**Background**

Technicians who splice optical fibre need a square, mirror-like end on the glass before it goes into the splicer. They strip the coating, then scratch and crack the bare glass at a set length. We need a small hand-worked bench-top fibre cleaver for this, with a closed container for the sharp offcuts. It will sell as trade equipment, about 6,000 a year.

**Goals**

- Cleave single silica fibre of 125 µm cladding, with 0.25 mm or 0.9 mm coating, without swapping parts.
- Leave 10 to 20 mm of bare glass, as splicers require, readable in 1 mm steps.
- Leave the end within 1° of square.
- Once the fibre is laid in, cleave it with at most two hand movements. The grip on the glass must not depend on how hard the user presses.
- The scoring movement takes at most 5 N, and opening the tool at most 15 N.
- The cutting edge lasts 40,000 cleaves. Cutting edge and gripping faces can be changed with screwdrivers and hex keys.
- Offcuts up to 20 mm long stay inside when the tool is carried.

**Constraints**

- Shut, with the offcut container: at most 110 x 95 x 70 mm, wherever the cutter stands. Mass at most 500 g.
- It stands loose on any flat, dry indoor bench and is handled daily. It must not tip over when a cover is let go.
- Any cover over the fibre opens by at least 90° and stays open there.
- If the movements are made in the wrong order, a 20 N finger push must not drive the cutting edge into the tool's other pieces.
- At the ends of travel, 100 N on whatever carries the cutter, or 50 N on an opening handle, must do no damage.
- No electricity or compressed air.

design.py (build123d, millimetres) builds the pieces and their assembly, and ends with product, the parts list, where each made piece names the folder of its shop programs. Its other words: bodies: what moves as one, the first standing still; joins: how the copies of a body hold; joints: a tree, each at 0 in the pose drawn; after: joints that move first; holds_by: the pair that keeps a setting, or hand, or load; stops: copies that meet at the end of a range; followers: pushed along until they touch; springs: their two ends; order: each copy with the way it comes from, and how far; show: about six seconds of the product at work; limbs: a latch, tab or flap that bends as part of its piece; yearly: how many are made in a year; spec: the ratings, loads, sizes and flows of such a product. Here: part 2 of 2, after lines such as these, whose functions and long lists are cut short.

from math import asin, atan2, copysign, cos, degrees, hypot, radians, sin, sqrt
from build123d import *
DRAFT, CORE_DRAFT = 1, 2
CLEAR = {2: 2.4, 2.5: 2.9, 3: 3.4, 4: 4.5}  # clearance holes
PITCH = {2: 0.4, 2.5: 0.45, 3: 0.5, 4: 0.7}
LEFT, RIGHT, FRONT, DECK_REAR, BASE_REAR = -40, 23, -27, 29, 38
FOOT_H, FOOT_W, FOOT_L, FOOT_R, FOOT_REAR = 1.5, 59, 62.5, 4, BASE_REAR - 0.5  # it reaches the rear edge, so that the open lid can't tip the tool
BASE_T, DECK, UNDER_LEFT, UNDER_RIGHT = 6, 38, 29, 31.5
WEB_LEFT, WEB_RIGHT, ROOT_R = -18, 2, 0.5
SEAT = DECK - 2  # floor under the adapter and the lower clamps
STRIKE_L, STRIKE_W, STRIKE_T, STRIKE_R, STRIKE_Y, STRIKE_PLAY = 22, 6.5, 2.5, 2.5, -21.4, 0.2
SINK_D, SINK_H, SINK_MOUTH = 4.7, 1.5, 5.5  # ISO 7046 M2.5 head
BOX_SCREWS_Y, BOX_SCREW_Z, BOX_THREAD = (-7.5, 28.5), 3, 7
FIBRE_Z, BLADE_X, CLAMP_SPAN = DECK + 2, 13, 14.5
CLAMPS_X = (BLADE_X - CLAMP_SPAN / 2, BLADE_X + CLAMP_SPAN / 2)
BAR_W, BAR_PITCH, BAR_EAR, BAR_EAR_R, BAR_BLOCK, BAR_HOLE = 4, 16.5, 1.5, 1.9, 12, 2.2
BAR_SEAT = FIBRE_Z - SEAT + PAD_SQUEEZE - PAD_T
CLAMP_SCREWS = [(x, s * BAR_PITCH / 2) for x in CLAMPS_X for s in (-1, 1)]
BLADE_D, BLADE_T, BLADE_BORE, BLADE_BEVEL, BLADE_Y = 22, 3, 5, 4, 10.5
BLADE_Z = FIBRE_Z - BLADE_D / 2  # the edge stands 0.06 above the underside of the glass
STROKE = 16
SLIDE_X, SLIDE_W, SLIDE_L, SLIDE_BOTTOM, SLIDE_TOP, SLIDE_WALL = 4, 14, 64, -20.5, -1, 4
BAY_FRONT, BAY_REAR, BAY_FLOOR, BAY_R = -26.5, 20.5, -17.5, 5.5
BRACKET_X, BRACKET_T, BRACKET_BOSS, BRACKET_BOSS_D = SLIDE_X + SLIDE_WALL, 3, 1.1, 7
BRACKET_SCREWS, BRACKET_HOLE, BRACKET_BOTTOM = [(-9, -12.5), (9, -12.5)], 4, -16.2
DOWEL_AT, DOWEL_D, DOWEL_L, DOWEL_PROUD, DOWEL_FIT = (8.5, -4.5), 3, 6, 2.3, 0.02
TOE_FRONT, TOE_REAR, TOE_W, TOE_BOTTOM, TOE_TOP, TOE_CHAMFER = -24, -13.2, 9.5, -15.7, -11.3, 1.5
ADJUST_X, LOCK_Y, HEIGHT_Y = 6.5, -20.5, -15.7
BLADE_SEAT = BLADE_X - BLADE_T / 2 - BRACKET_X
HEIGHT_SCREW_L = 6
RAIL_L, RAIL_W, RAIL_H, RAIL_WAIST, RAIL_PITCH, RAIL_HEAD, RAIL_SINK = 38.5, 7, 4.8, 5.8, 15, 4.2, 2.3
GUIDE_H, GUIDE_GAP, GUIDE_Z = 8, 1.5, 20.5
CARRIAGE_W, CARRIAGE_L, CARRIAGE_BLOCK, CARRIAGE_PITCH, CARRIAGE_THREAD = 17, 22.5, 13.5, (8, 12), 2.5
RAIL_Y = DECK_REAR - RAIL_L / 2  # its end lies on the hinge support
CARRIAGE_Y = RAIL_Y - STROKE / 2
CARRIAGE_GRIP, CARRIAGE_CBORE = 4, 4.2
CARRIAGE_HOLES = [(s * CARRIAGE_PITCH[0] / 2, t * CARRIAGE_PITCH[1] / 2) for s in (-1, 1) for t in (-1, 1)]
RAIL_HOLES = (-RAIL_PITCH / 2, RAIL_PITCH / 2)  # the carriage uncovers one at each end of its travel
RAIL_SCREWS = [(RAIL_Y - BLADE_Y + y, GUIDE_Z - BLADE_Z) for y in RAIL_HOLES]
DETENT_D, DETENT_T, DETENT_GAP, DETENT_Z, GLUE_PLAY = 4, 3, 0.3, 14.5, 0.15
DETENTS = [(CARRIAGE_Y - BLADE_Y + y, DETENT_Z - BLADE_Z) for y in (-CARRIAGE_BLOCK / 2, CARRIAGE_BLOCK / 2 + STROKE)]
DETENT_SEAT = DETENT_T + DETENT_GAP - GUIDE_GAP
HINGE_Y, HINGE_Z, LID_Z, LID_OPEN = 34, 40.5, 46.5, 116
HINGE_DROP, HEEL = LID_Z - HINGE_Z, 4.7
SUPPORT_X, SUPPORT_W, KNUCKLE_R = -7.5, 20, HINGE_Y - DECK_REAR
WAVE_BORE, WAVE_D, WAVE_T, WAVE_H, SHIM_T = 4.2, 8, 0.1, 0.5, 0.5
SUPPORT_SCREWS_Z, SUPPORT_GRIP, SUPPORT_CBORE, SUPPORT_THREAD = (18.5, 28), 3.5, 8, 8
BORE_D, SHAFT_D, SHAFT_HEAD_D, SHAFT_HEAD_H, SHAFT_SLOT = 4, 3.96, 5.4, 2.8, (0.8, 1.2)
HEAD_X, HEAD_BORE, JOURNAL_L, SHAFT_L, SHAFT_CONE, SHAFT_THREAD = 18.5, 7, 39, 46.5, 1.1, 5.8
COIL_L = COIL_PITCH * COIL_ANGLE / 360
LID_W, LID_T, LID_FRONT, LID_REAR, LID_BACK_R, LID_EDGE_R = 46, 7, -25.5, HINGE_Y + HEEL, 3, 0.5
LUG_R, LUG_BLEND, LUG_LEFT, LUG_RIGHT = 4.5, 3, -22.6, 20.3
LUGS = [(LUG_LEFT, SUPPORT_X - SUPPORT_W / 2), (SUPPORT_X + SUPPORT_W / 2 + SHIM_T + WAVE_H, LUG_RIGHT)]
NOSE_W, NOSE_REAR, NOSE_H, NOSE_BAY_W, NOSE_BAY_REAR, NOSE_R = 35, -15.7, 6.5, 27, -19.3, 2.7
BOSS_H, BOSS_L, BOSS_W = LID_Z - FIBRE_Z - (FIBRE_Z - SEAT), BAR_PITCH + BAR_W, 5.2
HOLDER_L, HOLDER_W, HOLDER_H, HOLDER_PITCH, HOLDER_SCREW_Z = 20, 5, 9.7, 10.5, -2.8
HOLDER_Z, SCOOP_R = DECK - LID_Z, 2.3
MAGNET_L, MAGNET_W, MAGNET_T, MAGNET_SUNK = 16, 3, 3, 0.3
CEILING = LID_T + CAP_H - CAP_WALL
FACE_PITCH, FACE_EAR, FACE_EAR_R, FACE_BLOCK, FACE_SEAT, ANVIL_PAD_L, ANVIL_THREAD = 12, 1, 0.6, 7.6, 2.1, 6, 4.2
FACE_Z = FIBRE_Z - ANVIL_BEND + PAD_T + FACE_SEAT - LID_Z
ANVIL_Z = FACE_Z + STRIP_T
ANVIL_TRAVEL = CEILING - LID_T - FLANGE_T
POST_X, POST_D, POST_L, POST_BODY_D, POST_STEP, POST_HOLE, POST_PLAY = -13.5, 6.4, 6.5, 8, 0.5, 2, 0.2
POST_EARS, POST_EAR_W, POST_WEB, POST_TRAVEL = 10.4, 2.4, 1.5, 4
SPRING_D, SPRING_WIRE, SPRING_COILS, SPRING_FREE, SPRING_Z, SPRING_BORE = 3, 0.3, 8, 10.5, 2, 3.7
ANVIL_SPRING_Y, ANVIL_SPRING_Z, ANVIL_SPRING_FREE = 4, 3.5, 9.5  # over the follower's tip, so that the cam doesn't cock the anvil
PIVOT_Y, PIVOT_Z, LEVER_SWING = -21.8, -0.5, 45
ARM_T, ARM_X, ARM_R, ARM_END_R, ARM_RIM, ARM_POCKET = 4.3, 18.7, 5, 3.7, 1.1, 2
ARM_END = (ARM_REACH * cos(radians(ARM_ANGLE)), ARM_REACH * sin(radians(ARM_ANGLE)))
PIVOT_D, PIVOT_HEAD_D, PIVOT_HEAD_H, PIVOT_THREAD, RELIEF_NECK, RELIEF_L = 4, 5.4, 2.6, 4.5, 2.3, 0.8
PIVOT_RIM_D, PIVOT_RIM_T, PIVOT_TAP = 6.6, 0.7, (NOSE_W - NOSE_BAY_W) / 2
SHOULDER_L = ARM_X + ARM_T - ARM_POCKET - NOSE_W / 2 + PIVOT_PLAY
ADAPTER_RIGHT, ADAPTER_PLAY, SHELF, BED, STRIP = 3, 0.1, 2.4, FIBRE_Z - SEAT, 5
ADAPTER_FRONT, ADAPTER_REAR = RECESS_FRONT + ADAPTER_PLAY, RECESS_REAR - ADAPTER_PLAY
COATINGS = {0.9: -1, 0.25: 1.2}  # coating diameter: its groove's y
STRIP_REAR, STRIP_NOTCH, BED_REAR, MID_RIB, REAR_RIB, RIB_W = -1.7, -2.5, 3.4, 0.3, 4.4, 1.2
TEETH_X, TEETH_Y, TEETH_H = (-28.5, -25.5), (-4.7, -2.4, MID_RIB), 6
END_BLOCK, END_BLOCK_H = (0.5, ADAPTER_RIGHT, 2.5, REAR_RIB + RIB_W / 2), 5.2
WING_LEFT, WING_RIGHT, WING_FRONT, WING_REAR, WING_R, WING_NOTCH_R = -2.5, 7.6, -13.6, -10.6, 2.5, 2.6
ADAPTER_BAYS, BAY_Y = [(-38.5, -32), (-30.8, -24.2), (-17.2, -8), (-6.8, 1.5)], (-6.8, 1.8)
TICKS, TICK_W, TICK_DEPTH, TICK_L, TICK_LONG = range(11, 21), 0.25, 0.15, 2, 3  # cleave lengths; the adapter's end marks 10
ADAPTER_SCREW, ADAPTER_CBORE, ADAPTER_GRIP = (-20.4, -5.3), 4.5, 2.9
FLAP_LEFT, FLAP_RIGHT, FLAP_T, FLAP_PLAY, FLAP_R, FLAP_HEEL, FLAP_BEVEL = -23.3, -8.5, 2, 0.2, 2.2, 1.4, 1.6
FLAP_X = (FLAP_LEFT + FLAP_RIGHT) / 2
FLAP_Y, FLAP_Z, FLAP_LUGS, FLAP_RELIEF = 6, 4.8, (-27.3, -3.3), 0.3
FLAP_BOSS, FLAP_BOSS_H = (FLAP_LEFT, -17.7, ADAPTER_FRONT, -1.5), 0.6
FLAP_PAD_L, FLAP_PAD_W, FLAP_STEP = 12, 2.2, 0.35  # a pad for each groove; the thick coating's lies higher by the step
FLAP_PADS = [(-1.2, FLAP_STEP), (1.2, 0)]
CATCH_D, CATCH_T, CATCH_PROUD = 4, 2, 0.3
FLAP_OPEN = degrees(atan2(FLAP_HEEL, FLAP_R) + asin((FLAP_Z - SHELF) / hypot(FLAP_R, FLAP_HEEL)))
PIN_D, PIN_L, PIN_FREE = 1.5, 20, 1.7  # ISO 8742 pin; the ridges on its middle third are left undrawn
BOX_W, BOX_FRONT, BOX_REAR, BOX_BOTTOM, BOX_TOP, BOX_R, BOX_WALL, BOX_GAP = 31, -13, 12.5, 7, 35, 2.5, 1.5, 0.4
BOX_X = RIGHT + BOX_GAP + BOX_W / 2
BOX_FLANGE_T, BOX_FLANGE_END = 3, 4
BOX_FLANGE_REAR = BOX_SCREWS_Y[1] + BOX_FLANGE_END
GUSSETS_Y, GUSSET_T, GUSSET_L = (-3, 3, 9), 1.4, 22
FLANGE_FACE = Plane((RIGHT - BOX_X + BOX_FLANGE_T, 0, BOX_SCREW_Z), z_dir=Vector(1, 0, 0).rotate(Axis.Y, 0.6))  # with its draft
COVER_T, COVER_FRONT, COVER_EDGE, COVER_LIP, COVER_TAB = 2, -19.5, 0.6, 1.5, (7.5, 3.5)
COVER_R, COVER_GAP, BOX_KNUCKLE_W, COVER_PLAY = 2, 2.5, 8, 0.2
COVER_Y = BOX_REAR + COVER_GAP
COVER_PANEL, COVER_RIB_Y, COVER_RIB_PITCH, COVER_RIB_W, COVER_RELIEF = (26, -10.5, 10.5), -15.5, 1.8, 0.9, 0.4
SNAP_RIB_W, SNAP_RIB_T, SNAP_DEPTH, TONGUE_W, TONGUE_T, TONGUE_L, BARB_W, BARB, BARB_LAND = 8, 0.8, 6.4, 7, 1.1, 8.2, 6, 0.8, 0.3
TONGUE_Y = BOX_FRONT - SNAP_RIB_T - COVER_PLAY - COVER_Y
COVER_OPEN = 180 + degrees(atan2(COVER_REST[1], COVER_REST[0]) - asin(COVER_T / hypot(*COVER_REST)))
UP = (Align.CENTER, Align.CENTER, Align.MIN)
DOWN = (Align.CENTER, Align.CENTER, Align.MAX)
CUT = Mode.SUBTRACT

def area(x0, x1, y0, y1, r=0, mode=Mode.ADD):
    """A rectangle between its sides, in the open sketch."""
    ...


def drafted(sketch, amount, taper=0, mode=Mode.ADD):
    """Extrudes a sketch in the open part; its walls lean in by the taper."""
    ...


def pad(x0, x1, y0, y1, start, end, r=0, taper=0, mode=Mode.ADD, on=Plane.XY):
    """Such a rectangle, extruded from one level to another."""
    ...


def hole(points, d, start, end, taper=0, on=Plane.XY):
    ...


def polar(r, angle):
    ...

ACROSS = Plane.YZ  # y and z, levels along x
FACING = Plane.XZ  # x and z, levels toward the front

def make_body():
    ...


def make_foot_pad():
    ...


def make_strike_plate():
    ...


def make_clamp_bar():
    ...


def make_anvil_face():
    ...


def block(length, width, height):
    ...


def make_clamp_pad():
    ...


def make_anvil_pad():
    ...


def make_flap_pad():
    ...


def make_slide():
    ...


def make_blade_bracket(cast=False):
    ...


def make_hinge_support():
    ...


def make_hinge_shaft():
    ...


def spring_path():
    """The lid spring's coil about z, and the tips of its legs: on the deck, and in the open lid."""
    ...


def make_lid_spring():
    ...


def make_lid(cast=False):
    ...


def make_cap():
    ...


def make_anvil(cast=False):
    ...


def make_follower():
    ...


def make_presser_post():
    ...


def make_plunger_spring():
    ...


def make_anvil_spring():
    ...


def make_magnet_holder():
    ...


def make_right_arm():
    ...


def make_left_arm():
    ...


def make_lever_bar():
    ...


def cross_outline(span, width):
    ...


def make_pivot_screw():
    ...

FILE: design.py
def make_adapter(moulded=False):
    deck, before, after = DECK - SEAT + ADAPTER_PLAY, FLAP_LEFT - FLAP_PLAY, FLAP_RIGHT + FLAP_PLAY
    with BuildPart() as adapter:
        pad(LEFT, ADAPTER_RIGHT, ADAPTER_FRONT, ADAPTER_REAR, 0, SHELF)
        pad(LEFT, ADAPTER_RIGHT, ADAPTER_FRONT, BED_REAR, SHELF, BED)
        with BuildSketch(Plane.XY.offset(deck)) as strip:  # front strip, with the wing round the clamp's screw
            Polygon((LEFT, ADAPTER_FRONT), (WING_LEFT, ADAPTER_FRONT), (WING_LEFT, WING_FRONT), (WING_RIGHT, WING_FRONT), (WING_RIGHT, WING_REAR),
                    (ADAPTER_RIGHT, WING_REAR), (ADAPTER_RIGHT, STRIP_REAR), (LEFT, STRIP_REAR), align=None)
            fillet(strip.vertices().filter_by(lambda v: v.X == WING_LEFT), WING_R)
            area(before, after, STRIP_NOTCH, 0, mode=CUT)
        extrude(amount=STRIP - deck)
        pad(before, after, ADAPTER_FRONT, STRIP_NOTCH, STRIP, STRIP - FLAP_RELIEF, mode=CUT)  # the flap rests on a pad alone
        hole(CLAMP_SCREWS[:1], 2 * WING_NOTCH_R, 0, STRIP)
        for x0, x1 in ((LEFT, before), (after, ADAPTER_RIGHT)):
            pad(x0, x1, BED_REAR, REAR_RIB + RIB_W / 2, SHELF, BED)
            pad(x0, x1, MID_RIB - RIB_W / 2, MID_RIB + RIB_W / 2, BED, STRIP)
        pad(LEFT, before, REAR_RIB - RIB_W / 2, REAR_RIB + RIB_W / 2, BED, END_BLOCK_H, taper=DRAFT)
        pad(*END_BLOCK, BED, END_BLOCK_H, taper=DRAFT)
        for y in TEETH_Y:
            pad(*TEETH_X, y - RIB_W / 2, y + RIB_W / 2, STRIP, TEETH_H, taper=DRAFT)
        for x0, x1 in ((FLAP_LUGS[0], before), (after, FLAP_LUGS[1])):  # lugs for the flap
            pad(x0, x1, FLAP_Y - FLAP_R, FLAP_Y + FLAP_R, SHELF, STRIP + FLAP_T, taper=DRAFT)
        chamfer(adapter.edges().group_by(Axis.Z)[-1].group_by(Axis.Y)[-1], FLAP_BEVEL)
        with BuildSketch(ACROSS.offset(LEFT)):  # vee grooves that bring each coating's axis to the pads' height
            for d, y in COATINGS.items():
                Polygon((y - d / sqrt(2), BED), (y, BED - d / sqrt(2)), (y + d / sqrt(2), BED), align=None)
        extrude(amount=ADAPTER_RIGHT - LEFT, mode=CUT)
        with BuildSketch(Plane.XY.offset(STRIP)):
            for n in TICKS:
                area(BLADE_X - n - TICK_W / 2, BLADE_X - n + TICK_W / 2, STRIP_REAR - (TICK_L if n % 5 else TICK_LONG), STRIP_REAR)
        extrude(amount=-TICK_DEPTH, mode=CUT)
        for x0, x1 in ADAPTER_BAYS:
            pad(x0, x1, *BAY_Y, 0, SHELF, 0.8, DRAFT, CUT)
        hole([ADAPTER_SCREW], CLEAR[2], 0, ADAPTER_GRIP)
        hole([ADAPTER_SCREW], ADAPTER_CBORE, ADAPTER_GRIP, STRIP)
        if not moulded:
            hole([(FLAP_Y, FLAP_Z)], PIN_FREE, *FLAP_LUGS, on=ACROSS)
    return adapter.part

def make_flap(moulded=False):
    """About its pin."""
    under, front = STRIP - FLAP_Z, ADAPTER_FRONT - FLAP_Y
    top = under + FLAP_T
    x0, x1, y0, y1 = FLAP_BOSS
    with BuildPart() as flap:
        with BuildSketch(ACROSS.offset(FLAP_LEFT)):
            Circle(FLAP_R)
            area(-FLAP_R, FLAP_R, 0, top, mode=CUT)
            Polygon((front, under), (-FLAP_R, under), (-FLAP_R, 0), (FLAP_R, 0), (FLAP_R, FLAP_HEEL), (FLAP_R - FLAP_BEVEL, top), (front, top), align=None)
        extrude(amount=FLAP_RIGHT - FLAP_LEFT)
        with BuildSketch(Plane.XY.offset(top)) as boss:
            area(x0, x1, y0 - FLAP_Y, y1 - FLAP_Y)
            fillet(boss.vertices().group_by(Axis.X)[-1].sort_by(Axis.Y)[-1], 1.5)
        extrude(amount=FLAP_BOSS_H)
        hole([(ADAPTER_SCREW[0], ADAPTER_SCREW[1] - FLAP_Y)], CATCH_D + GLUE_PLAY, under, under + CATCH_T - CATCH_PROUD)
        with Locations((FLAP_X, FLAP_PADS[0][0] - FLAP_Y, under)):
            Box(FLAP_PAD_L + FLAP_PLAY, FLAP_PAD_W + FLAP_PLAY, FLAP_STEP, align=UP, mode=CUT)
        if not moulded:
            hole([(0, 0)], PIN_D, FLAP_LEFT, FLAP_RIGHT, on=ACROSS)
    return flap.part


def make_scrap_box(moulded=False):
    w, face = BOX_W / 2, RIGHT - BOX_X
    with BuildPart() as box:
        pad(-w, w, BOX_FRONT, BOX_REAR, BOX_TOP, BOX_BOTTOM, BOX_R, DRAFT)
        pad(BOX_WALL - w, w - BOX_WALL, BOX_FRONT + BOX_WALL, BOX_REAR - BOX_WALL, BOX_TOP, BOX_BOTTOM + BOX_WALL, BOX_R - BOX_WALL, DRAFT, CUT)
        fillet(box.edges().filter_by_position(Axis.Z, BOX_BOTTOM - 1, BOX_BOTTOM + 2 * BOX_WALL), ROOT_R)
        with BuildPart():  # flange
            pad(BOX_SCREWS_Y[0] - BOX_FLANGE_END, BOX_FLANGE_REAR, 0, BOX_BOTTOM, face, 0, on=ACROSS)
            split(bisect_by=FLANGE_FACE, keep=Keep.BOTTOM)
            hole([(y, BOX_SCREW_Z) for y in BOX_SCREWS_Y], CLEAR[3], face, 0, on=ACROSS)
        with BuildPart():  # gussets under the floor
            for y in GUSSETS_Y:
                pad(face + BOX_WALL, w, y - GUSSET_T / 2, y + GUSSET_T / 2, BOX_BOTTOM, 0, taper=DRAFT)
            with BuildSketch(FACING):
                Polygon((face, 0), (face + BOX_FLANGE_T, 0), (face + BOX_FLANGE_T + GUSSET_L, BOX_BOTTOM), (face, BOX_BOTTOM), align=None)
            extrude(amount=BOX_W, both=True, mode=Mode.INTERSECT)
        with BuildPart():  # rib for the cover's snap
            pad(-SNAP_RIB_W / 2, SNAP_RIB_W / 2, BOX_FRONT - SNAP_RIB_T, BOX_FRONT + BOX_WALL / 2, BOX_TOP, BOX_BOTTOM, taper=DRAFT)
            split(bisect_by=Plane((0, BOX_FRONT - SNAP_RIB_T, BOX_TOP - SNAP_DEPTH), z_dir=(0, 1, 1)))
        with BuildSketch(ACROSS):
            with Locations((COVER_Y, BOX_TOP)):
                Circle(COVER_R)
            area(BOX_REAR - BOX_WALL / 2, COVER_Y, BOX_TOP - COVER_R, BOX_TOP)
        extrude(amount=BOX_KNUCKLE_W / 2, both=True)
        if not moulded:
            hole([(COVER_Y, BOX_TOP)], PIN_D, -w, w, on=ACROSS)
    return box.part


def make_box_cover(moulded=False):
    """About its pin."""
    w, front, lip = BOX_W / 2, COVER_FRONT - COVER_Y, BOX_FRONT - COVER_Y - 2 * COVER_PLAY
    panel_w, panel_front, panel_rear = COVER_PANEL
    with BuildPart() as cover:
        pad(-w, w, front, -COVER_GAP, 0, COVER_T, BOX_R, DRAFT)
        fillet(cover.edges().group_by(Axis.Z)[-1], COVER_EDGE)
        pad(-panel_w / 2, panel_w / 2, panel_front - COVER_Y, panel_rear - COVER_Y, COVER_T, COVER_T + COVER_RELIEF, 0.8, 20)
        with BuildSketch(Plane.XY.offset(COVER_T)):  # grip ribs
            with Locations((0, COVER_RIB_Y - COVER_Y)):
                with GridLocations(0, COVER_RIB_PITCH, 1, 3):
                    SlotOverall(panel_w + COVER_RIB_W, COVER_RIB_W)
        extrude(amount=COVER_RELIEF, taper=20)
        for right, depth in ((w, COVER_LIP), (COVER_TAB[0] - w, COVER_TAB[1])):  # rim of the finger lip, and its tab
            with BuildSketch(mode=Mode.PRIVATE) as rim:
                area(-w, w, front, 0, BOX_R)
                area(BOX_WALL - w, w - BOX_WALL, front + BOX_WALL, 0, BOX_R - BOX_WALL, CUT)
                area(-w, right, front, lip, mode=Mode.INTERSECT)
            drafted(rim.sketch, -depth, DRAFT)
        pad(-TONGUE_W / 2, TONGUE_W / 2, TONGUE_Y - TONGUE_T, TONGUE_Y, 0, -TONGUE_L, taper=DRAFT / 2)
        with BuildSketch(ACROSS):  # barb
            root, nose = TONGUE_Y - COVER_PLAY, COVER_PLAY - SNAP_DEPTH - BARB
            Polygon((root, nose + BARB + COVER_PLAY), (root, -TONGUE_L), (TONGUE_Y + BARB, nose - BARB_LAND), (TONGUE_Y + BARB, nose), align=None)
        extrude(amount=BARB_W / 2, both=True)
        for side in (-1, 1):
            with BuildSketch(ACROSS.offset(side * PIN_L / 2)):
                Circle(COVER_R)
                area(-COVER_GAP - BOX_WALL, 0, 0, COVER_R)
            extrude(amount=-side * ((PIN_L - BOX_KNUCKLE_W) / 2 - COVER_PLAY))
        if not moulded:
            hole([(0, 0)], PIN_FREE, -w, w, on=ACROSS)
    return cover.part


# Bought parts
PAN_HEAD = {2: (4, 1.6), 2.2: (4.2, 1.8), 2.5: (5, 2.1), 3: (5.6, 2.4)}
SOCKET_HEAD = {2: (3.8, 1.5), 3: (5.5, 2.5), 4: (7, 3)}
WASHER_T, BLADE_WASHER_T, LOCK_WASHER_T, NUT_H, NUT_AF = 0.5, 0.8, 0.6, 2.4, 5.5


def washer(bore, d, t):
    with BuildPart() as ring:
        Cylinder(d / 2, t, align=UP)
        Hole(bore / 2)
    return ring.part


def cross_recess(d, top):
    with BuildPart() as cone:
        with BuildSketch(Plane.XY.offset(top)):
            Polygon(*cross_outline(1.1 * d, 0.25 * d), align=None)
        extrude(amount=-0.55 * d)
        with Locations((0, 0, top)):
            Cone(0.2 * d, 0.55 * d, 0.55 * d, align=DOWN, mode=Mode.INTERSECT)
    add(cone.part, mode=CUT)


def hex_socket(across, top):
    with BuildSketch(Plane.XY.offset(top)) as hexagon:
        RegularPolygon(across / 2, 6, major_radius=False)
    extrude(hexagon.sketch, -0.7 * across, mode=CUT)


def make_pan_screw(d, length):
    head, height = PAN_HEAD[d]
    with BuildPart() as screw:
        Cylinder(head / 2, height, align=UP)
        fillet(screw.edges().group_by(Axis.Z)[-1], 0.55 * height)
        Cylinder(d / 2, length, align=DOWN)
        cross_recess(d, height)
    return screw.part


def make_countersunk_screw(d, length):
    with BuildPart() as screw:
        Cylinder(d / 2, length, align=DOWN)
        Cylinder(SINK_D / 2, SINK_H, align=DOWN)
        chamfer(screw.edges().filter_by(GeomType.CIRCLE).filter_by(lambda e: e.radius > d / 2).sort_by(Axis.Z)[0], (SINK_D - d) / 2 - 0.01)
        cross_recess(d, 0)
    return screw.part


def make_socket_screw(d, length):
    head, key = SOCKET_HEAD[d]
    with BuildPart() as screw:
        Cylinder(head / 2, d, align=UP)
        Cylinder(d / 2, length, align=DOWN)
        hex_socket(key, d)
    return screw.part


def make_set_screw(d, length):
    with BuildPart() as screw:
        Cylinder(d / 2, length, align=DOWN)
        chamfer(screw.edges().group_by(Axis.Z)[0], 0.35)
        hex_socket(d / 2, 0)
    return screw.part


def make_nut(dome=False):
    with BuildPart() as nut:
        with BuildSketch():
            RegularPolygon(NUT_AF / 2, 6, major_radius=False)
        extrude(amount=NUT_H)
        with BuildPart(mode=Mode.INTERSECT) as turned:
            Cylinder(3.2, NUT_H, align=UP)
            chamfer(turned.edges().filter_by(GeomType.CIRCLE), 0.4)
        if dome:
            Cylinder(2.6, 6, align=UP)
            fillet(nut.edges().group_by(Axis.Z)[-1], 2.4)
        hole([(0, 0)], 3, 0, 3.6 if dome else NUT_H)
    return nut.part


def make_disc(d, height):
    with BuildPart() as disc:
        Cylinder(d / 2, height, align=UP)
        chamfer(disc.edges().filter_by(GeomType.CIRCLE), 0.15)
    return disc.part


def make_blade():
    heel = BLADE_D / 2 - BLADE_BEVEL
    with BuildPart() as blade:
        with BuildSketch(Plane.XZ):
            Polygon((BLADE_BORE / 2, -BLADE_T / 2), (heel, -BLADE_T / 2), (BLADE_D / 2, 0), (heel, BLADE_T / 2), (BLADE_BORE / 2, BLADE_T / 2), align=None)
        revolve(axis=Axis.Z)
    return blade.part


def make_wave_washer():
    wave = (WAVE_H - WAVE_T) / 2
    rims = [Edge.make_spline([(*polar(d / 2, a), wave + wave * cos(radians(3 * a))) for a in range(0, 360, 10)], periodic=True) for d in (WAVE_BORE, WAVE_D)]
    with BuildPart() as ring:
        extrude(Face.make_surface_from_curves(*rims), amount=WAVE_T, dir=(0, 0, 1))
    return ring.part


def rail_bar(length, play):
    w, n, h = RAIL_W / 2 + play, RAIL_WAIST / 2 + play, RAIL_H
    with BuildPart() as bar:
        with BuildSketch(ACROSS):
            Polygon((0, -play), (w, -play), (w, h * 0.45), (n, h * 0.58), (n, h * 0.68), (w, h * 0.8), (w, h + play), (0, h + play), align=None)
            mirror(about=Plane.YZ)
        extrude(amount=length / 2, both=True)
    return bar.part


def make_rail():
    with BuildPart() as rail:
        add(rail_bar(RAIL_L, 0))
        with Locations(*[(x, 0, RAIL_H) for x in RAIL_HOLES]):
            CounterBoreHole(CLEAR[2] / 2, RAIL_HEAD / 2, RAIL_SINK)
    return rail.part


def make_carriage():
    with BuildPart() as carriage:
        with Locations((0, 0, GUIDE_GAP)):
            Box(CARRIAGE_BLOCK, CARRIAGE_W, GUIDE_H - GUIDE_GAP, align=UP)
            Box(CARRIAGE_L, CARRIAGE_W * 0.97, (GUIDE_H - GUIDE_GAP) * 0.95, align=UP)
        add(rail_bar(CARRIAGE_L, 0.03), mode=CUT)
        hole(CARRIAGE_HOLES, 2, GUIDE_H, GUIDE_H - CARRIAGE_THREAD)
    return carriage.part


# Places
TO_RIGHT, TO_LEFT, TO_FRONT, TO_REAR, TO_FLOOR = Rot(0, 90, 0), Rot(0, -90, 0), Rot(90, 0, 0), Rot(-90, 0, 0), Rot(180, 0, 0)
BODY = Pos(0, 0, FOOT_H)
HINGE = BODY * Pos(0, HINGE_Y, HINGE_Z)
LID = HINGE * Rot(-LID_OPEN, 0, 0) * Pos(0, -HINGE_Y, HINGE_DROP)
LEVER = LID * Pos(0, PIVOT_Y, PIVOT_Z) * Rot(-LEVER_SWING, 0, 0)
ANVIL = LID * Pos(BLADE_X, 0, 0)
HOLDER = LID * Pos(0, NOSE_BAY_REAR - HOLDER_W / 2, HOLDER_Z)
HOLDER_SCREWS = [HOLDER * Pos(s * HOLDER_PITCH / 2, -HOLDER_W / 2, HOLDER_SCREW_Z - HOLDER_Z) * TO_FRONT for s in (-1, 1)]
SLIDE = BODY * Pos(SLIDE_X, BLADE_Y, BLADE_Z)
BRACKET = SLIDE * Pos(SLIDE_WALL, 0, 0)
GUIDE = BODY * Plane((SLIDE_X, 0, GUIDE_Z), x_dir=(0, 1, 0), z_dir=(-1, 0, 0)).location
ADAPTER = BODY * Pos(0, 0, SEAT)
FLAP = ADAPTER * Pos(0, FLAP_Y, FLAP_Z)
BOX = BODY * Pos(BOX_X, 0, 0)
BOX_SCREWS = [BODY * Pos(RIGHT + BOX_FLANGE_T, y, BOX_SCREW_Z) * TO_RIGHT for y in BOX_SCREWS_Y]
COVER = BOX * Pos(0, COVER_Y, BOX_TOP)
COIL = HINGE * ACROSS.offset(SUPPORT_X - COIL_L / 2).location
CLAMPS = [ADAPTER * Pos(x, 0, 0) for x in CLAMPS_X] + [LID * Pos(x, 0, -BOSS_H) * TO_FLOOR for x in CLAMPS_X]
FACE = ANVIL * Pos(0, 0, FACE_Z) * TO_FLOOR

if __name__ == "__main__":
    bar, clamp_pad, flap_pad, pivot_screw = make_clamp_bar(), make_clamp_pad(), make_flap_pad(), make_pivot_screw()
    m2x5, m25x10, m3x8 = make_pan_screw(2, 5), make_pan_screw(2.5, 10), make_pan_screw(3, 8)
    m2x6, m4x10 = make_socket_screw(2, 6), make_socket_screw(4, 10)
    lock_washer, m3_washer, pin = washer(2.6, 5.1, LOCK_WASHER_T), washer(3.2, 7, WASHER_T), make_disc(PIN_D, PIN_L)
    assembly = Compound(children=[
        BODY * make_body(),  # Body-1
        Pos((LEFT + RIGHT) / 2, FOOT_REAR - FOOT_L / 2, 0) * make_foot_pad(),  # Foot pad-1
        BODY * Pos(0, STRIKE_Y, DECK) * make_strike_plate(),  # Strike plate-1
        BODY * Pos(0, STRIKE_Y, DECK) * make_countersunk_screw(2.5, 6),  # Strike screw-1
        *[place * bar for place in CLAMPS],  # Clamp bar
        *[place * Pos(0, 0, BAR_SEAT) * clamp_pad for place in CLAMPS],  # Clamp pad
        *[place * Pos(0, s * BAR_PITCH / 2, BAR_EAR) * m2x5 for place in CLAMPS for s in (-1, 1)],  # Clamp screw
        GUIDE * Pos(CARRIAGE_Y, 0, 0) * make_carriage(),  # Guide carriage-1
        GUIDE * Pos(RAIL_Y, 0, 0) * make_rail(),  # Guide rail-1
        *[GUIDE * Pos(CARRIAGE_Y + y, z, GUIDE_H + CARRIAGE_GRIP) * m2x6 for y, z in CARRIAGE_HOLES],  # Carriage screw
        *[SLIDE * Pos(RAIL_SINK - RAIL_H, y, z) * TO_LEFT * m2x6 for y, z in RAIL_SCREWS],  # Rail screw
        SLIDE * make_slide(),  # Slide-1
        *[SLIDE * Pos(DETENT_SEAT, y, z) * TO_LEFT * make_disc(DETENT_D, DETENT_T) for y, z in DETENTS],  # Slide magnet
        BRACKET * Pos(DOWEL_PROUD, *DOWEL_AT) * TO_LEFT * make_disc(DOWEL_D, DOWEL_L),  # Bracket dowel-1
        BRACKET * make_blade_bracket(),  # Blade bracket-1
        *[BRACKET * Pos(BRACKET_T + BRACKET_BOSS, y, z) * TO_RIGHT * m3_washer for y, z in BRACKET_SCREWS],  # Bracket washer
        *[BRACKET * Pos(BRACKET_T + BRACKET_BOSS + WASHER_T, y, z) * TO_RIGHT * m3x8 for y, z in BRACKET_SCREWS],  # Bracket screw
        BRACKET * Pos(ADJUST_X, HEIGHT_Y, BAY_FLOOR + HEIGHT_SCREW_L) * make_set_screw(3, HEIGHT_SCREW_L),  # Height screw-1
        BRACKET * Pos(ADJUST_X, LOCK_Y, TOE_TOP) * make_socket_screw(3, 10),  # Locking screw-1
        BRACKET * Pos(BLADE_SEAT + BLADE_T / 2, 0, 0) * TO_RIGHT * make_blade(),  # Blade-1
        BRACKET * Pos(BLADE_SEAT + BLADE_T, 0, 0) * TO_RIGHT * washer(3.2, 9, BLADE_WASHER_T),  # Blade washer-1
        BRACKET * Pos(BLADE_SEAT + BLADE_T + BLADE_WASHER_T, 0, 0) * TO_RIGHT * m3_washer,  # Spring washer-1
        BRACKET * Pos(BLADE_SEAT + BLADE_T + BLADE_WASHER_T + WASHER_T, 0, 0) * TO_RIGHT * make_pan_screw(3, 6),  # Blade screw-1
        HINGE * Pos(SUPPORT_X, 0, 0) * make_hinge_support(),  # Hinge support-1
        *[BODY * Pos(SUPPORT_X, DECK_REAR + SUPPORT_GRIP, z) * TO_REAR * m4x10 for z in SUPPORT_SCREWS_Z],  # Support screw
        COIL * make_lid_spring(),  # Lid spring-1
        HINGE * Pos(SUPPORT_X + SUPPORT_W / 2, 0, 0) * TO_RIGHT * washer(BORE_D, WAVE_D, SHIM_T),  # Hinge shim-1
        HINGE * Pos(LUGS[1][0], 0, 0) * TO_LEFT * make_wave_washer(),  # Wave washer-1
        HINGE * Pos(HEAD_X, 0, 0) * TO_RIGHT * Rot(0, 0, -45) * make_hinge_shaft(),  # Hinge shaft-1
        HINGE * Pos(LUG_LEFT, 0, 0) * TO_LEFT * make_nut(),  # Shaft nut-1
        HINGE * Pos(LUG_LEFT - NUT_H, 0, 0) * TO_LEFT * Rot(0, 0, 20) * make_nut(dome=True),  # Dome nut-1
        LID * make_lid(),  # Lid-1
        LID * Pos(0, 0, LID_T) * make_cap(),  # Cap-1
        LID * TO_FLOOR * make_pan_screw(2.2, 8),  # Cap screw-1
        ANVIL * Pos(0, 0, ANVIL_Z) * make_anvil(),  # Anvil-1
        ANVIL * Pos(0, 0, FACE_Z) * make_follower(),  # Follower-1
        FACE * make_anvil_face(),  # Anvil face-1

        FACE * Pos(0, 0, FACE_SEAT) * make_anvil_pad(),  # Anvil pad-1
        *[FACE * Pos(0, s * FACE_PITCH / 2, FACE_EAR) * m2x5 for s in (-1, 1)],  # Anvil screw
        LID * Pos(POST_X, 0, 0) * make_presser_post(),  # Presser post-1
        LID * Pos(POST_X, 0, SPRING_Z) * make_plunger_spring(),  # Plunger spring-1
        ANVIL * Pos(0, ANVIL_SPRING_Y, ANVIL_SPRING_Z) * make_anvil_spring(),  # Anvil spring-1
        HOLDER * make_magnet_holder(),  # Magnet holder-1
        HOLDER * Pos(0, 0, MAGNET_SUNK) * block(MAGNET_L, MAGNET_W, MAGNET_T),  # Lid magnet-1
        *[place * lock_washer for place in HOLDER_SCREWS],  # Holder washer
        *[place * Pos(0, 0, LOCK_WASHER_T) * m25x10 for place in HOLDER_SCREWS],  # Holder screw
        LEVER * Pos(-ARM_X, 0, 0) * make_left_arm(),  # Left arm-1
        LEVER * Pos(ARM_X, 0, 0) * make_right_arm(),  # Right arm-1
        LEVER * Pos(-ARM_X, *ARM_END) * TO_RIGHT * make_lever_bar(),  # Lever bar-1
        *[LEVER * way * Pos(0, 0, NOSE_W / 2 + SHOULDER_L) * pivot_screw for way in (TO_LEFT, TO_RIGHT)],  # Pivot screw
        ADAPTER * make_adapter(),  # Adapter-1
        ADAPTER * Pos(*ADAPTER_SCREW, ADAPTER_GRIP) * make_pan_screw(2, 8),  # Adapter screw-1
        FLAP * make_flap(),  # Flap-1
        FLAP * Pos(FLAP_X - PIN_L / 2, 0, 0) * TO_RIGHT * pin,  # Flap pin-1
        *[ADAPTER * Pos(FLAP_X, y, BED + step) * flap_pad for y, step in FLAP_PADS],  # Flap pad
        ADAPTER * Pos(*ADAPTER_SCREW, STRIP - CATCH_PROUD) * make_disc(CATCH_D, CATCH_T),  # Flap magnet-1
        BOX * make_scrap_box(),  # Scrap box-1
        *[place * m3_washer for place in BOX_SCREWS],  # Box washer
        *[place * Pos(0, 0, WASHER_T) * m3x8 for place in BOX_SCREWS],  # Box screw
        COVER * make_box_cover(),  # Box cover-1
        COVER * Pos(-PIN_L / 2, 0, 0) * TO_RIGHT * pin,  # Cover pin-1
    ])


def at(place, *point):
    return list((place * Pos(*point)).position) if point else list(place.position)


def copies(name, *numbers):
    return [f"{name}-{n}" for n in numbers]


def made(name, material, finish, **more):
    return {name: {"folder": name.lower().replace(" ", "_"), "material": material, "finish": finish, **more}}


def bought(name, size, finish="nickel", **more):
    return {name: {"bought": size, "finish": finish, **more}}


def thread(male, d, start, end):
    return {"male": male, "d": d, "pitch": PITCH[d], "from": start, "to": end}


def put(names, way, travel, **more):
    return {"put": [names] if isinstance(names, str) else names, "from": list(way), "travel": travel, **more}


def clamp(n, way):
    return [{"group": f"clamp {n}", "steps": [{"put": [f"Clamp bar-{n}"]}, put(f"Clamp pad-{n}", way, 8)]}, put(f"@clamp {n}", way, 12)]


X, Y, Z = Vector(1, 0, 0), Vector(0, 1, 0), Vector(0, 0, 1)
LID_UP = Z.rotate(Axis.X, -LID_OPEN)  # out of the open lid's top
LID_OUT = -Y.rotate(Axis.X, -LID_OPEN)  # out of its nose
GUIDE_NAME = f"profile rail and carriage miniature 7, standard, {RAIL_L} long, 0.98 kN"
PIN_NAME = f"grooved pin ISO 8742 {PIN_D} x {PIN_L}, centre grooves, steel"
BLACK, RUBBER = "#1d1d1f plastic", "black rubber"

product = {
    "name": "Optical fibre cleaver",
    "yearly": 6000,
    "pieces": {
        **made("Body", "aluminium 6063-T6", "#1548b8 anodised aluminium"),
        **made("Slide", "aluminium 6061-T6", "anodised aluminium"),
        **made("Hinge support", "aluminium 6063-T6", "anodised aluminium"),
        **made("Magnet holder", "free-cutting steel 11SMnPb30", "nickel"),
        **made("Lid", "zinc", "nickel", threads=[thread(False, 3, [s * NOSE_W / 2, PIVOT_Y, PIVOT_Z], [s * (NOSE_W / 2 - PIVOT_TAP), PIVOT_Y, PIVOT_Z]) for s in (-1, 1)]),
        **made("Clamp bar", "zinc", "nickel"),
        **made("Anvil", "zinc", "nickel"),
        **made("Anvil face", "zinc", "nickel"),
        **made("Strike plate", "steel DC01", "nickel"),
        **made("Follower", "stainless steel 304", "stainless steel"),
        **made("Blade bracket", "steel C45", "blackened steel"),
        **made("Hinge shaft", "cold-heading steel C10C", "nickel", threads=[thread(True, 3, [0, 0, -SHAFT_L], [0, 0, SHAFT_THREAD - SHAFT_L])]),
        **made("Pivot screw", "cold-heading steel C10C", "blackened steel", threads=[thread(True, 3, [0, 0, -SHOULDER_L - PIVOT_THREAD], [0, 0, -SHOULDER_L - RELIEF_L])]),
        **made("Lid spring", "spring steel", "steel", flexible=True),
        **made("Plunger spring", "spring steel", "steel"),
        **made("Anvil spring", "spring steel", "steel"),
        **made("Foot pad", "rubber EPDM", RUBBER),
        **made("Clamp pad", "rubber EPDM", RUBBER),
        **made("Anvil pad", "rubber EPDM", RUBBER),
        **made("Flap pad", "rubber EPDM", RUBBER),
        **made("Presser post", "acetal (POM)", BLACK),
        **made("Cap", "ABS", BLACK),
        **made("Left arm", "ABS", BLACK),
        **made("Right arm", "ABS", BLACK),
        **made("Lever bar", "ABS", BLACK),
        **made("Adapter", "ABS", BLACK),
        **made("Flap", "ABS", BLACK),
        **made("Scrap box", "ABS", BLACK),
        **made("Box cover", "ABS", BLACK),
        **bought("Guide rail", GUIDE_NAME, "ground steel", material="bearing steel", grams=9),
        **bought("Guide carriage", GUIDE_NAME, "ground steel", material="bearing steel", grams=10,
                 threads=[thread(False, 2, [x, y, GUIDE_H], [x, y, GUIDE_H - CARRIAGE_THREAD]) for x, y in CARRIAGE_HOLES]),
        **bought("Blade", f"replacement fibre cleaver blade, tungsten carbide disc {BLADE_D} x {BLADE_BORE} x {BLADE_T}, 12 positions", "ground steel",
                 material="tungsten carbide", grams=11),
        **bought("Lid magnet", "neodymium block magnet 16 x 3 x 3, N45, 16 N", material="neodymium", grams=1.1),
        **bought("Slide magnet", "MAGNET 4x3"),
        **bought("Flap magnet", "MAGNET 4x2"),
        **bought("Wave washer", "wave spring washer 4.2 x 8 x 0.1, for 4 mm shaft, 12 N", "blackened steel", material="spring steel", grams=0.03, flexible=True),
        **bought("Hinge shim", "shim ring 4 x 8 x 0.5, steel, DIN 988", "blackened steel", material="steel", grams=0.15),
        **bought("Holder washer", "spring lock washer M2.5, DIN 127 B, 2.6 x 5.1 x 0.6", material="spring steel", grams=0.06),
        **bought("Bracket dowel", "ISO2338 3x6", "ground steel"),
        **bought("Strike screw", "countersunk cross-recess screw ISO 7046 M2.5x6", material="steel", grams=0.3, threads=[thread(True, 2.5, [0, 0, -SINK_H], [0, 0, -6])]),
        **bought("Blade washer", "large or penny washer ISO7093 M3, 9 x 0.8, zinc steel", material="steel", grams=0.35),
        **bought("Spring washer", "DIN137 M3"),
        **bought("Clamp screw", "ISO7045 M2x5"),
        **bought("Anvil screw", "ISO7045 M2x5"),
        **bought("Adapter screw", "ISO7045 M2x8"),
        **bought("Holder screw", "ISO7045 M2.5x10"),
        **bought("Blade screw", "ISO7045 M3x6"),
        **bought("Bracket screw", "ISO7045 M3x8"),
        **bought("Box screw", "ISO7045 M3x8"),
        **bought("Cap screw", "TAPPING 2.2x8"),
        **bought("Rail screw", "ISO4762 M2x6"),
        **bought("Carriage screw", "ISO4762 M2x6"),
        **bought("Locking screw", "ISO4762 M3x10"),
        **bought("Support screw", "ISO4762 M4x10"),
        **bought("Height screw", "ISO4026 M3x6", "blackened steel"),
        **bought("Bracket washer", "ISO7089 M3"),
        **bought("Box washer", "ISO7089 M3"),
        **bought("Shaft nut", "ISO4032 M3"),
        **bought("Dome nut", "DIN1587 M3"),
        **bought("Flap pin", PIN_NAME, "blackened steel", material="steel", grams=0.28),
        **bought("Cover pin", PIN_NAME, "blackened steel", material="steel", grams=0.28),
    },
    "bodies": {
        "frame": ["Body-1"],
        "slide": ["Slide-1", *copies("Slide magnet", 1, 2), "Guide rail-1", *copies("Rail screw", 1, 2), "Bracket dowel-1", "Blade bracket-1", *copies("Bracket washer", 1, 2),
                  *copies("Bracket screw", 1, 2), "Height screw-1", "Locking screw-1", "Blade washer-1", "Spring washer-1", "Blade screw-1"],
        "blade": ["Blade-1"],
        "lid": ["Lid-1", "Hinge shaft-1", "Shaft nut-1", "Dome nut-1", "Cap-1", "Cap screw-1", *copies("Clamp bar", 3, 4), *copies("Clamp pad", 3, 4),
                *copies("Clamp screw", 5, 6, 7, 8), "Magnet holder-1", "Lid magnet-1", *copies("Holder screw", 1, 2), *copies("Pivot screw", 1, 2),
                *copies("Holder washer", 1, 2), "Plunger spring-1", "Anvil spring-1", "Wave washer-1"],
        "anvil": ["Anvil-1", "Follower-1", "Anvil face-1", "Anvil pad-1", *copies("Anvil screw", 1, 2)],
        "presser": ["Presser post-1"],
        "lever": ["Left arm-1", "Right arm-1", "Lever bar-1"],
        "flap": ["Flap-1", "Flap pin-1", *copies("Flap pad", 1, 2), "Flap magnet-1"],
        "cover": ["Box cover-1"],
    },
    "joins": [
        ["Foot pad-1", "Body-1", "glue"], ["Bracket dowel-1", "Slide-1", "press"],
        *[[f"Clamp pad-{n}", f"Clamp bar-{n}", "glue"] for n in (1, 2, 3, 4)],
        *[[f"Slide magnet-{n}", "Slide-1", "glue"] for n in (1, 2)],
        ["Anvil pad-1", "Anvil face-1", "glue"], ["Lid magnet-1", "Magnet holder-1", "glue"],
        ["Flap pad-1", "Flap-1", "glue"], ["Flap pad-2", "Flap-1", "glue"], ["Flap magnet-1", "Flap-1", "glue"],
        ["Left arm-1", "Lever bar-1", "glue"], ["Right arm-1", "Lever bar-1", "glue"],
        *[[f"{name}-{n}", "Lid-1", "glue"] for name in ("Holder screw", "Pivot screw") for n in (1, 2)],  # thread locker on screwed threads
        ["Flap pin-1", "Flap-1", "press"], ["Cover pin-1", "Scrap box-1", "press"],  # the pins hold by their ridges, not by their diameter
    ],
    "joints": [  # the blade's height and the magnet holder are set with tools and screwed tight, so they have no joint
        # its magnets hold the slide at either end
        {"name": "slide", "type": "slide", "on": "frame", "moves": "slide", "at": at(GUIDE), "axis": list(-Y), "range": [0, STROKE]},
        {"name": "index", "type": "hinge", "on": "slide", "moves": "blade", "at": at(BRACKET, BLADE_SEAT, 0, 0), "axis": list(X), "holds_by": ["Blade washer-1", "Blade-1"]},
        # the hand lifts and lowers the lid by the lever's bar; shut, the magnet holds it against its springs
        {"name": "lid", "type": "hinge", "on": "frame", "moves": "lid", "at": at(HINGE), "axis": list(X), "range": [0, LID_OPEN], "after": {"lever": LEVER_SWING},
         "holds_by": ["Wave washer-1", "Hinge shim-1"]},
        {"name": "lever", "type": "hinge", "on": "lid", "moves": "lever", "at": at(LEVER), "axis": list(X), "range": [0, LEVER_SWING], "holds_by": "hand"},
        {"name": "anvil", "type": "slide", "on": "lid", "moves": "anvil", "at": at(ANVIL), "axis": list(LID_UP), "range": [0, ANVIL_TRAVEL]},
        {"name": "presser", "type": "slide", "on": "lid", "moves": "presser", "at": at(LID, POST_X, 0, 0), "axis": list(LID_UP), "range": [0, POST_TRAVEL]},
        # the magnet draws the flap onto the fibre across a gap to the screw's head; open, it leans past centre
        {"name": "flap", "type": "hinge", "on": "frame", "moves": "flap", "at": at(FLAP, FLAP_LEFT, 0, 0), "axis": list(-X), "range": [0, FLAP_OPEN], "holds_by": ["Flap magnet-1", "Adapter screw-1"]},
        {"name": "cover", "type": "hinge", "on": "frame", "moves": "cover", "at": at(COVER), "axis": list(-X), "range": [0, COVER_OPEN], "holds_by": ["snap", "Scrap box-1"]},
    ],
    "limbs": [{"name": "snap", "of": "Box cover-1", "box": [[-TONGUE_W, TONGUE_Y - 2 * TONGUE_T, -TONGUE_L - 1], [TONGUE_W, TONGUE_Y + 2 * BARB, -COVER_PLAY]],
               "at": at(COVER, 0, TONGUE_Y - TONGUE_T / 2, -COVER_PLAY), "axis": list(-X), "range": [0, 4]}],
    "stops": [
        {"joint": "slide", "at": 0, "between": ["Guide rail-1", "Hinge support-1"]},
        {"joint": "slide", "at": STROKE, "between": ["Guide rail-1", "Body-1"]},
        {"joint": "lid", "at": 0, "between": ["Lid-1", "Hinge support-1"]},
        {"joint": "lid", "at": LID_OPEN, "between": ["Magnet holder-1", "Strike plate-1"]},
        {"joint": "lever", "at": 0, "between": ["Right arm-1", "Lid-1"]},
        {"joint": "lever", "at": LEVER_SWING, "between": ["Right arm-1", "Lid-1"]},
        {"joint": "anvil", "at": 0, "between": ["Anvil-1", "Lid-1"]},
        {"joint": "anvil", "at": ANVIL_TRAVEL, "between": ["Anvil-1", "Cap-1"]},
        {"joint": "presser", "at": 0, "between": ["Presser post-1", "Lid-1"]},
        {"joint": "presser", "at": POST_TRAVEL, "between": ["Presser post-1", "Cap-1"]},
        {"joint": "flap", "at": 0, "between": ["Flap pad-2", "Adapter-1"]},
        {"joint": "flap", "at": FLAP_OPEN, "between": ["Flap-1", "Adapter-1"]},
        {"joint": "cover", "at": 0, "between": ["Box cover-1", "Scrap box-1"]},
        {"joint": "cover", "at": COVER_OPEN, "between": ["Box cover-1", "Scrap box-1"]},
    ],
    "followers": [
        {"joint": "anvil", "between": ["Follower-1", "Blade bracket-1"], "toward": -1},
        {"joint": "presser", "between": ["Presser post-1", "Flap-1"], "toward": -1},
        {"joint": "snap", "between": ["Box cover-1", "Scrap box-1"], "toward": -1},
    ],
    "springs": [
        {"copy": "Lid spring-1", "from": ["frame", at(COIL, *spring_path()[1])], "to": ["lid", at(COIL, *spring_path()[2])]},
        {"copy": "Anvil spring-1", "from": ["anvil", at(ANVIL, 0, ANVIL_SPRING_Y, ANVIL_SPRING_Z)], "to": ["lid", at(ANVIL, 0, ANVIL_SPRING_Y, CEILING)]},
        {"copy": "Plunger spring-1", "from": ["presser", at(LID, POST_X, 0, SPRING_Z)], "to": ["lid", at(LID, POST_X, 0, CEILING)]},
    ],
    "order": [
        {"put": ["Body-1"]},
        put("Foot pad-1", -Z, 5),
        {"group": "slide", "steps": [
            {"put": ["Slide-1"]},
            put("Bracket dowel-1", X, 15), put(copies("Slide magnet", 1, 2), -X, 8),
            put(["Guide rail-1", "Guide carriage-1"], -X, 10),
            put("Rail screw-1", -X, 15, aside={"Guide carriage-1": list(Y * STROKE)}),
            put("Rail screw-2", -X, 15),
        ]},
        put("@slide", X, 35),
        put(copies("Carriage screw", 1, 2, 3, 4), -X, 45),
        {"group": "bracket", "steps": [{"put": ["Blade bracket-1"]}, put("Height screw-1", Z, 10)]},
        {"put": ["@bracket"], "path": [list(X * 2.5), list(Z * 14.5), list(X * -2.5), list(Z * 20)]},  # down through the window, and onto its dowel
        put(copies("Bracket washer", 1, 2), X, 20), put(copies("Bracket screw", 1, 2), X, 25), put("Locking screw-1", Z, 35),
        {"put": ["Blade-1"], "path": [list(X * BLADE_T), list(Z * 30)]}, put("Blade washer-1", Z, 20), put("Spring washer-1", Z, 20), put("Blade screw-1", X, 15),
        put("Strike plate-1", Z, 10), put("Strike screw-1", Z, 10),
        *clamp(1, Z), *clamp(2, Z), put(copies("Clamp screw", 1, 2, 3, 4), Z, 10),
        {"group": "flap", "steps": [{"put": ["Flap-1"]}, put("Flap pad-1", -Z, 8), put(["Flap pad-2", "Flap magnet-1"], -Z, 8)]},
        put("Adapter-1", Z, 12), put("Adapter screw-1", Z, 15), put("@flap", Z, 10), put("Flap pin-1", -X, 40),
        put("Hinge support-1", Y, 15), put(copies("Support screw", 1, 2), Y, 20), put("Lid spring-1", Z, 15),
        {"group": "lid", "steps": [
            {"put": ["Lid-1"]},
            put(["Anvil-1", "Presser post-1"], LID_UP, 20), put(["Anvil spring-1", "Plunger spring-1"], LID_UP, 15),
            put("Cap-1", LID_UP, 15), put("Cap screw-1", -LID_UP, 15),
            put("Follower-1", -LID_UP, 12), put("Anvil face-1", -LID_UP, 12), put("Anvil pad-1", -LID_UP, 8), put(copies("Anvil screw", 1, 2), -LID_UP, 12),
            *clamp(3, -LID_UP), *clamp(4, -LID_UP), put(copies("Clamp screw", 5, 6, 7, 8), -LID_UP, 12),
            put("Magnet holder-1", -LID_UP, 12), put("Lid magnet-1", -LID_UP, 8), put(copies("Holder washer", 1, 2), LID_OUT, 10), put(copies("Holder screw", 1, 2), LID_OUT, 15),
            put("Left arm-1", -X, 12), put("Lever bar-1", X, 50), put("Right arm-1", X, 12), put("Pivot screw-1", -X, 12), put("Pivot screw-2", X, 12),
        ]},
        put("@lid", LID_UP, 30), put("Hinge shim-1", -LID_UP, 15), put("Wave washer-1", -LID_UP, 15),
        put("Hinge shaft-1", X, 55), put("Shaft nut-1", -X, 15), put("Dome nut-1", -X, 15),  # jammed on each other, without drawing the lugs in
        {"group": "box", "steps": [
            {"put": ["Scrap box-1"]},
            {"put": ["Box cover-1"], "path": [list(Y * (COVER_R - COVER_GAP)), list(Z * 12 - Y * BARB)]},  # its barb is hooked under the rib
            put("Cover pin-1", X, 30),
        ]},
        put("@box", X, 10), put(copies("Box washer", 1, 2), X, 40), put(copies("Box screw", 1, 2), X, 40),
    ],
    "show": [
        {"move": {"slide": STROKE, "flap": FLAP_OPEN}, "seconds": 0.8},
        {"move": {"flap": 0, "lever": LEVER_SWING}, "seconds": 0.7},
        {"move": {"lid": LID_OPEN}, "seconds": 1.3},
        {"move": {"slide": 0}, "seconds": 1.2},
        {"move": {"lid": LID_OPEN - 8, "lever": 0}, "seconds": 0.5},
        {"move": {"lid": 0}, "seconds": 1},
        {"move": {"cover": COVER_OPEN / 2}, "seconds": 0.5},
        {"move": {"cover": 0}, "seconds": 0.4},
    ],
    "spec": {
        "grams": 420, "watts": 0,
        "mates": [],  # a loose bench tool: only the fibre meets it
        "work": [{"drive": "slide", "by": "finger", "out": "slide", "travel": STROKE, "newtons": 1}],
        "loads": [{"joint": "slide", "newtons": 100}, {"joint": "lever", "newtons": 50}, {"joint": "lid", "newtons": 50}],
    },
}
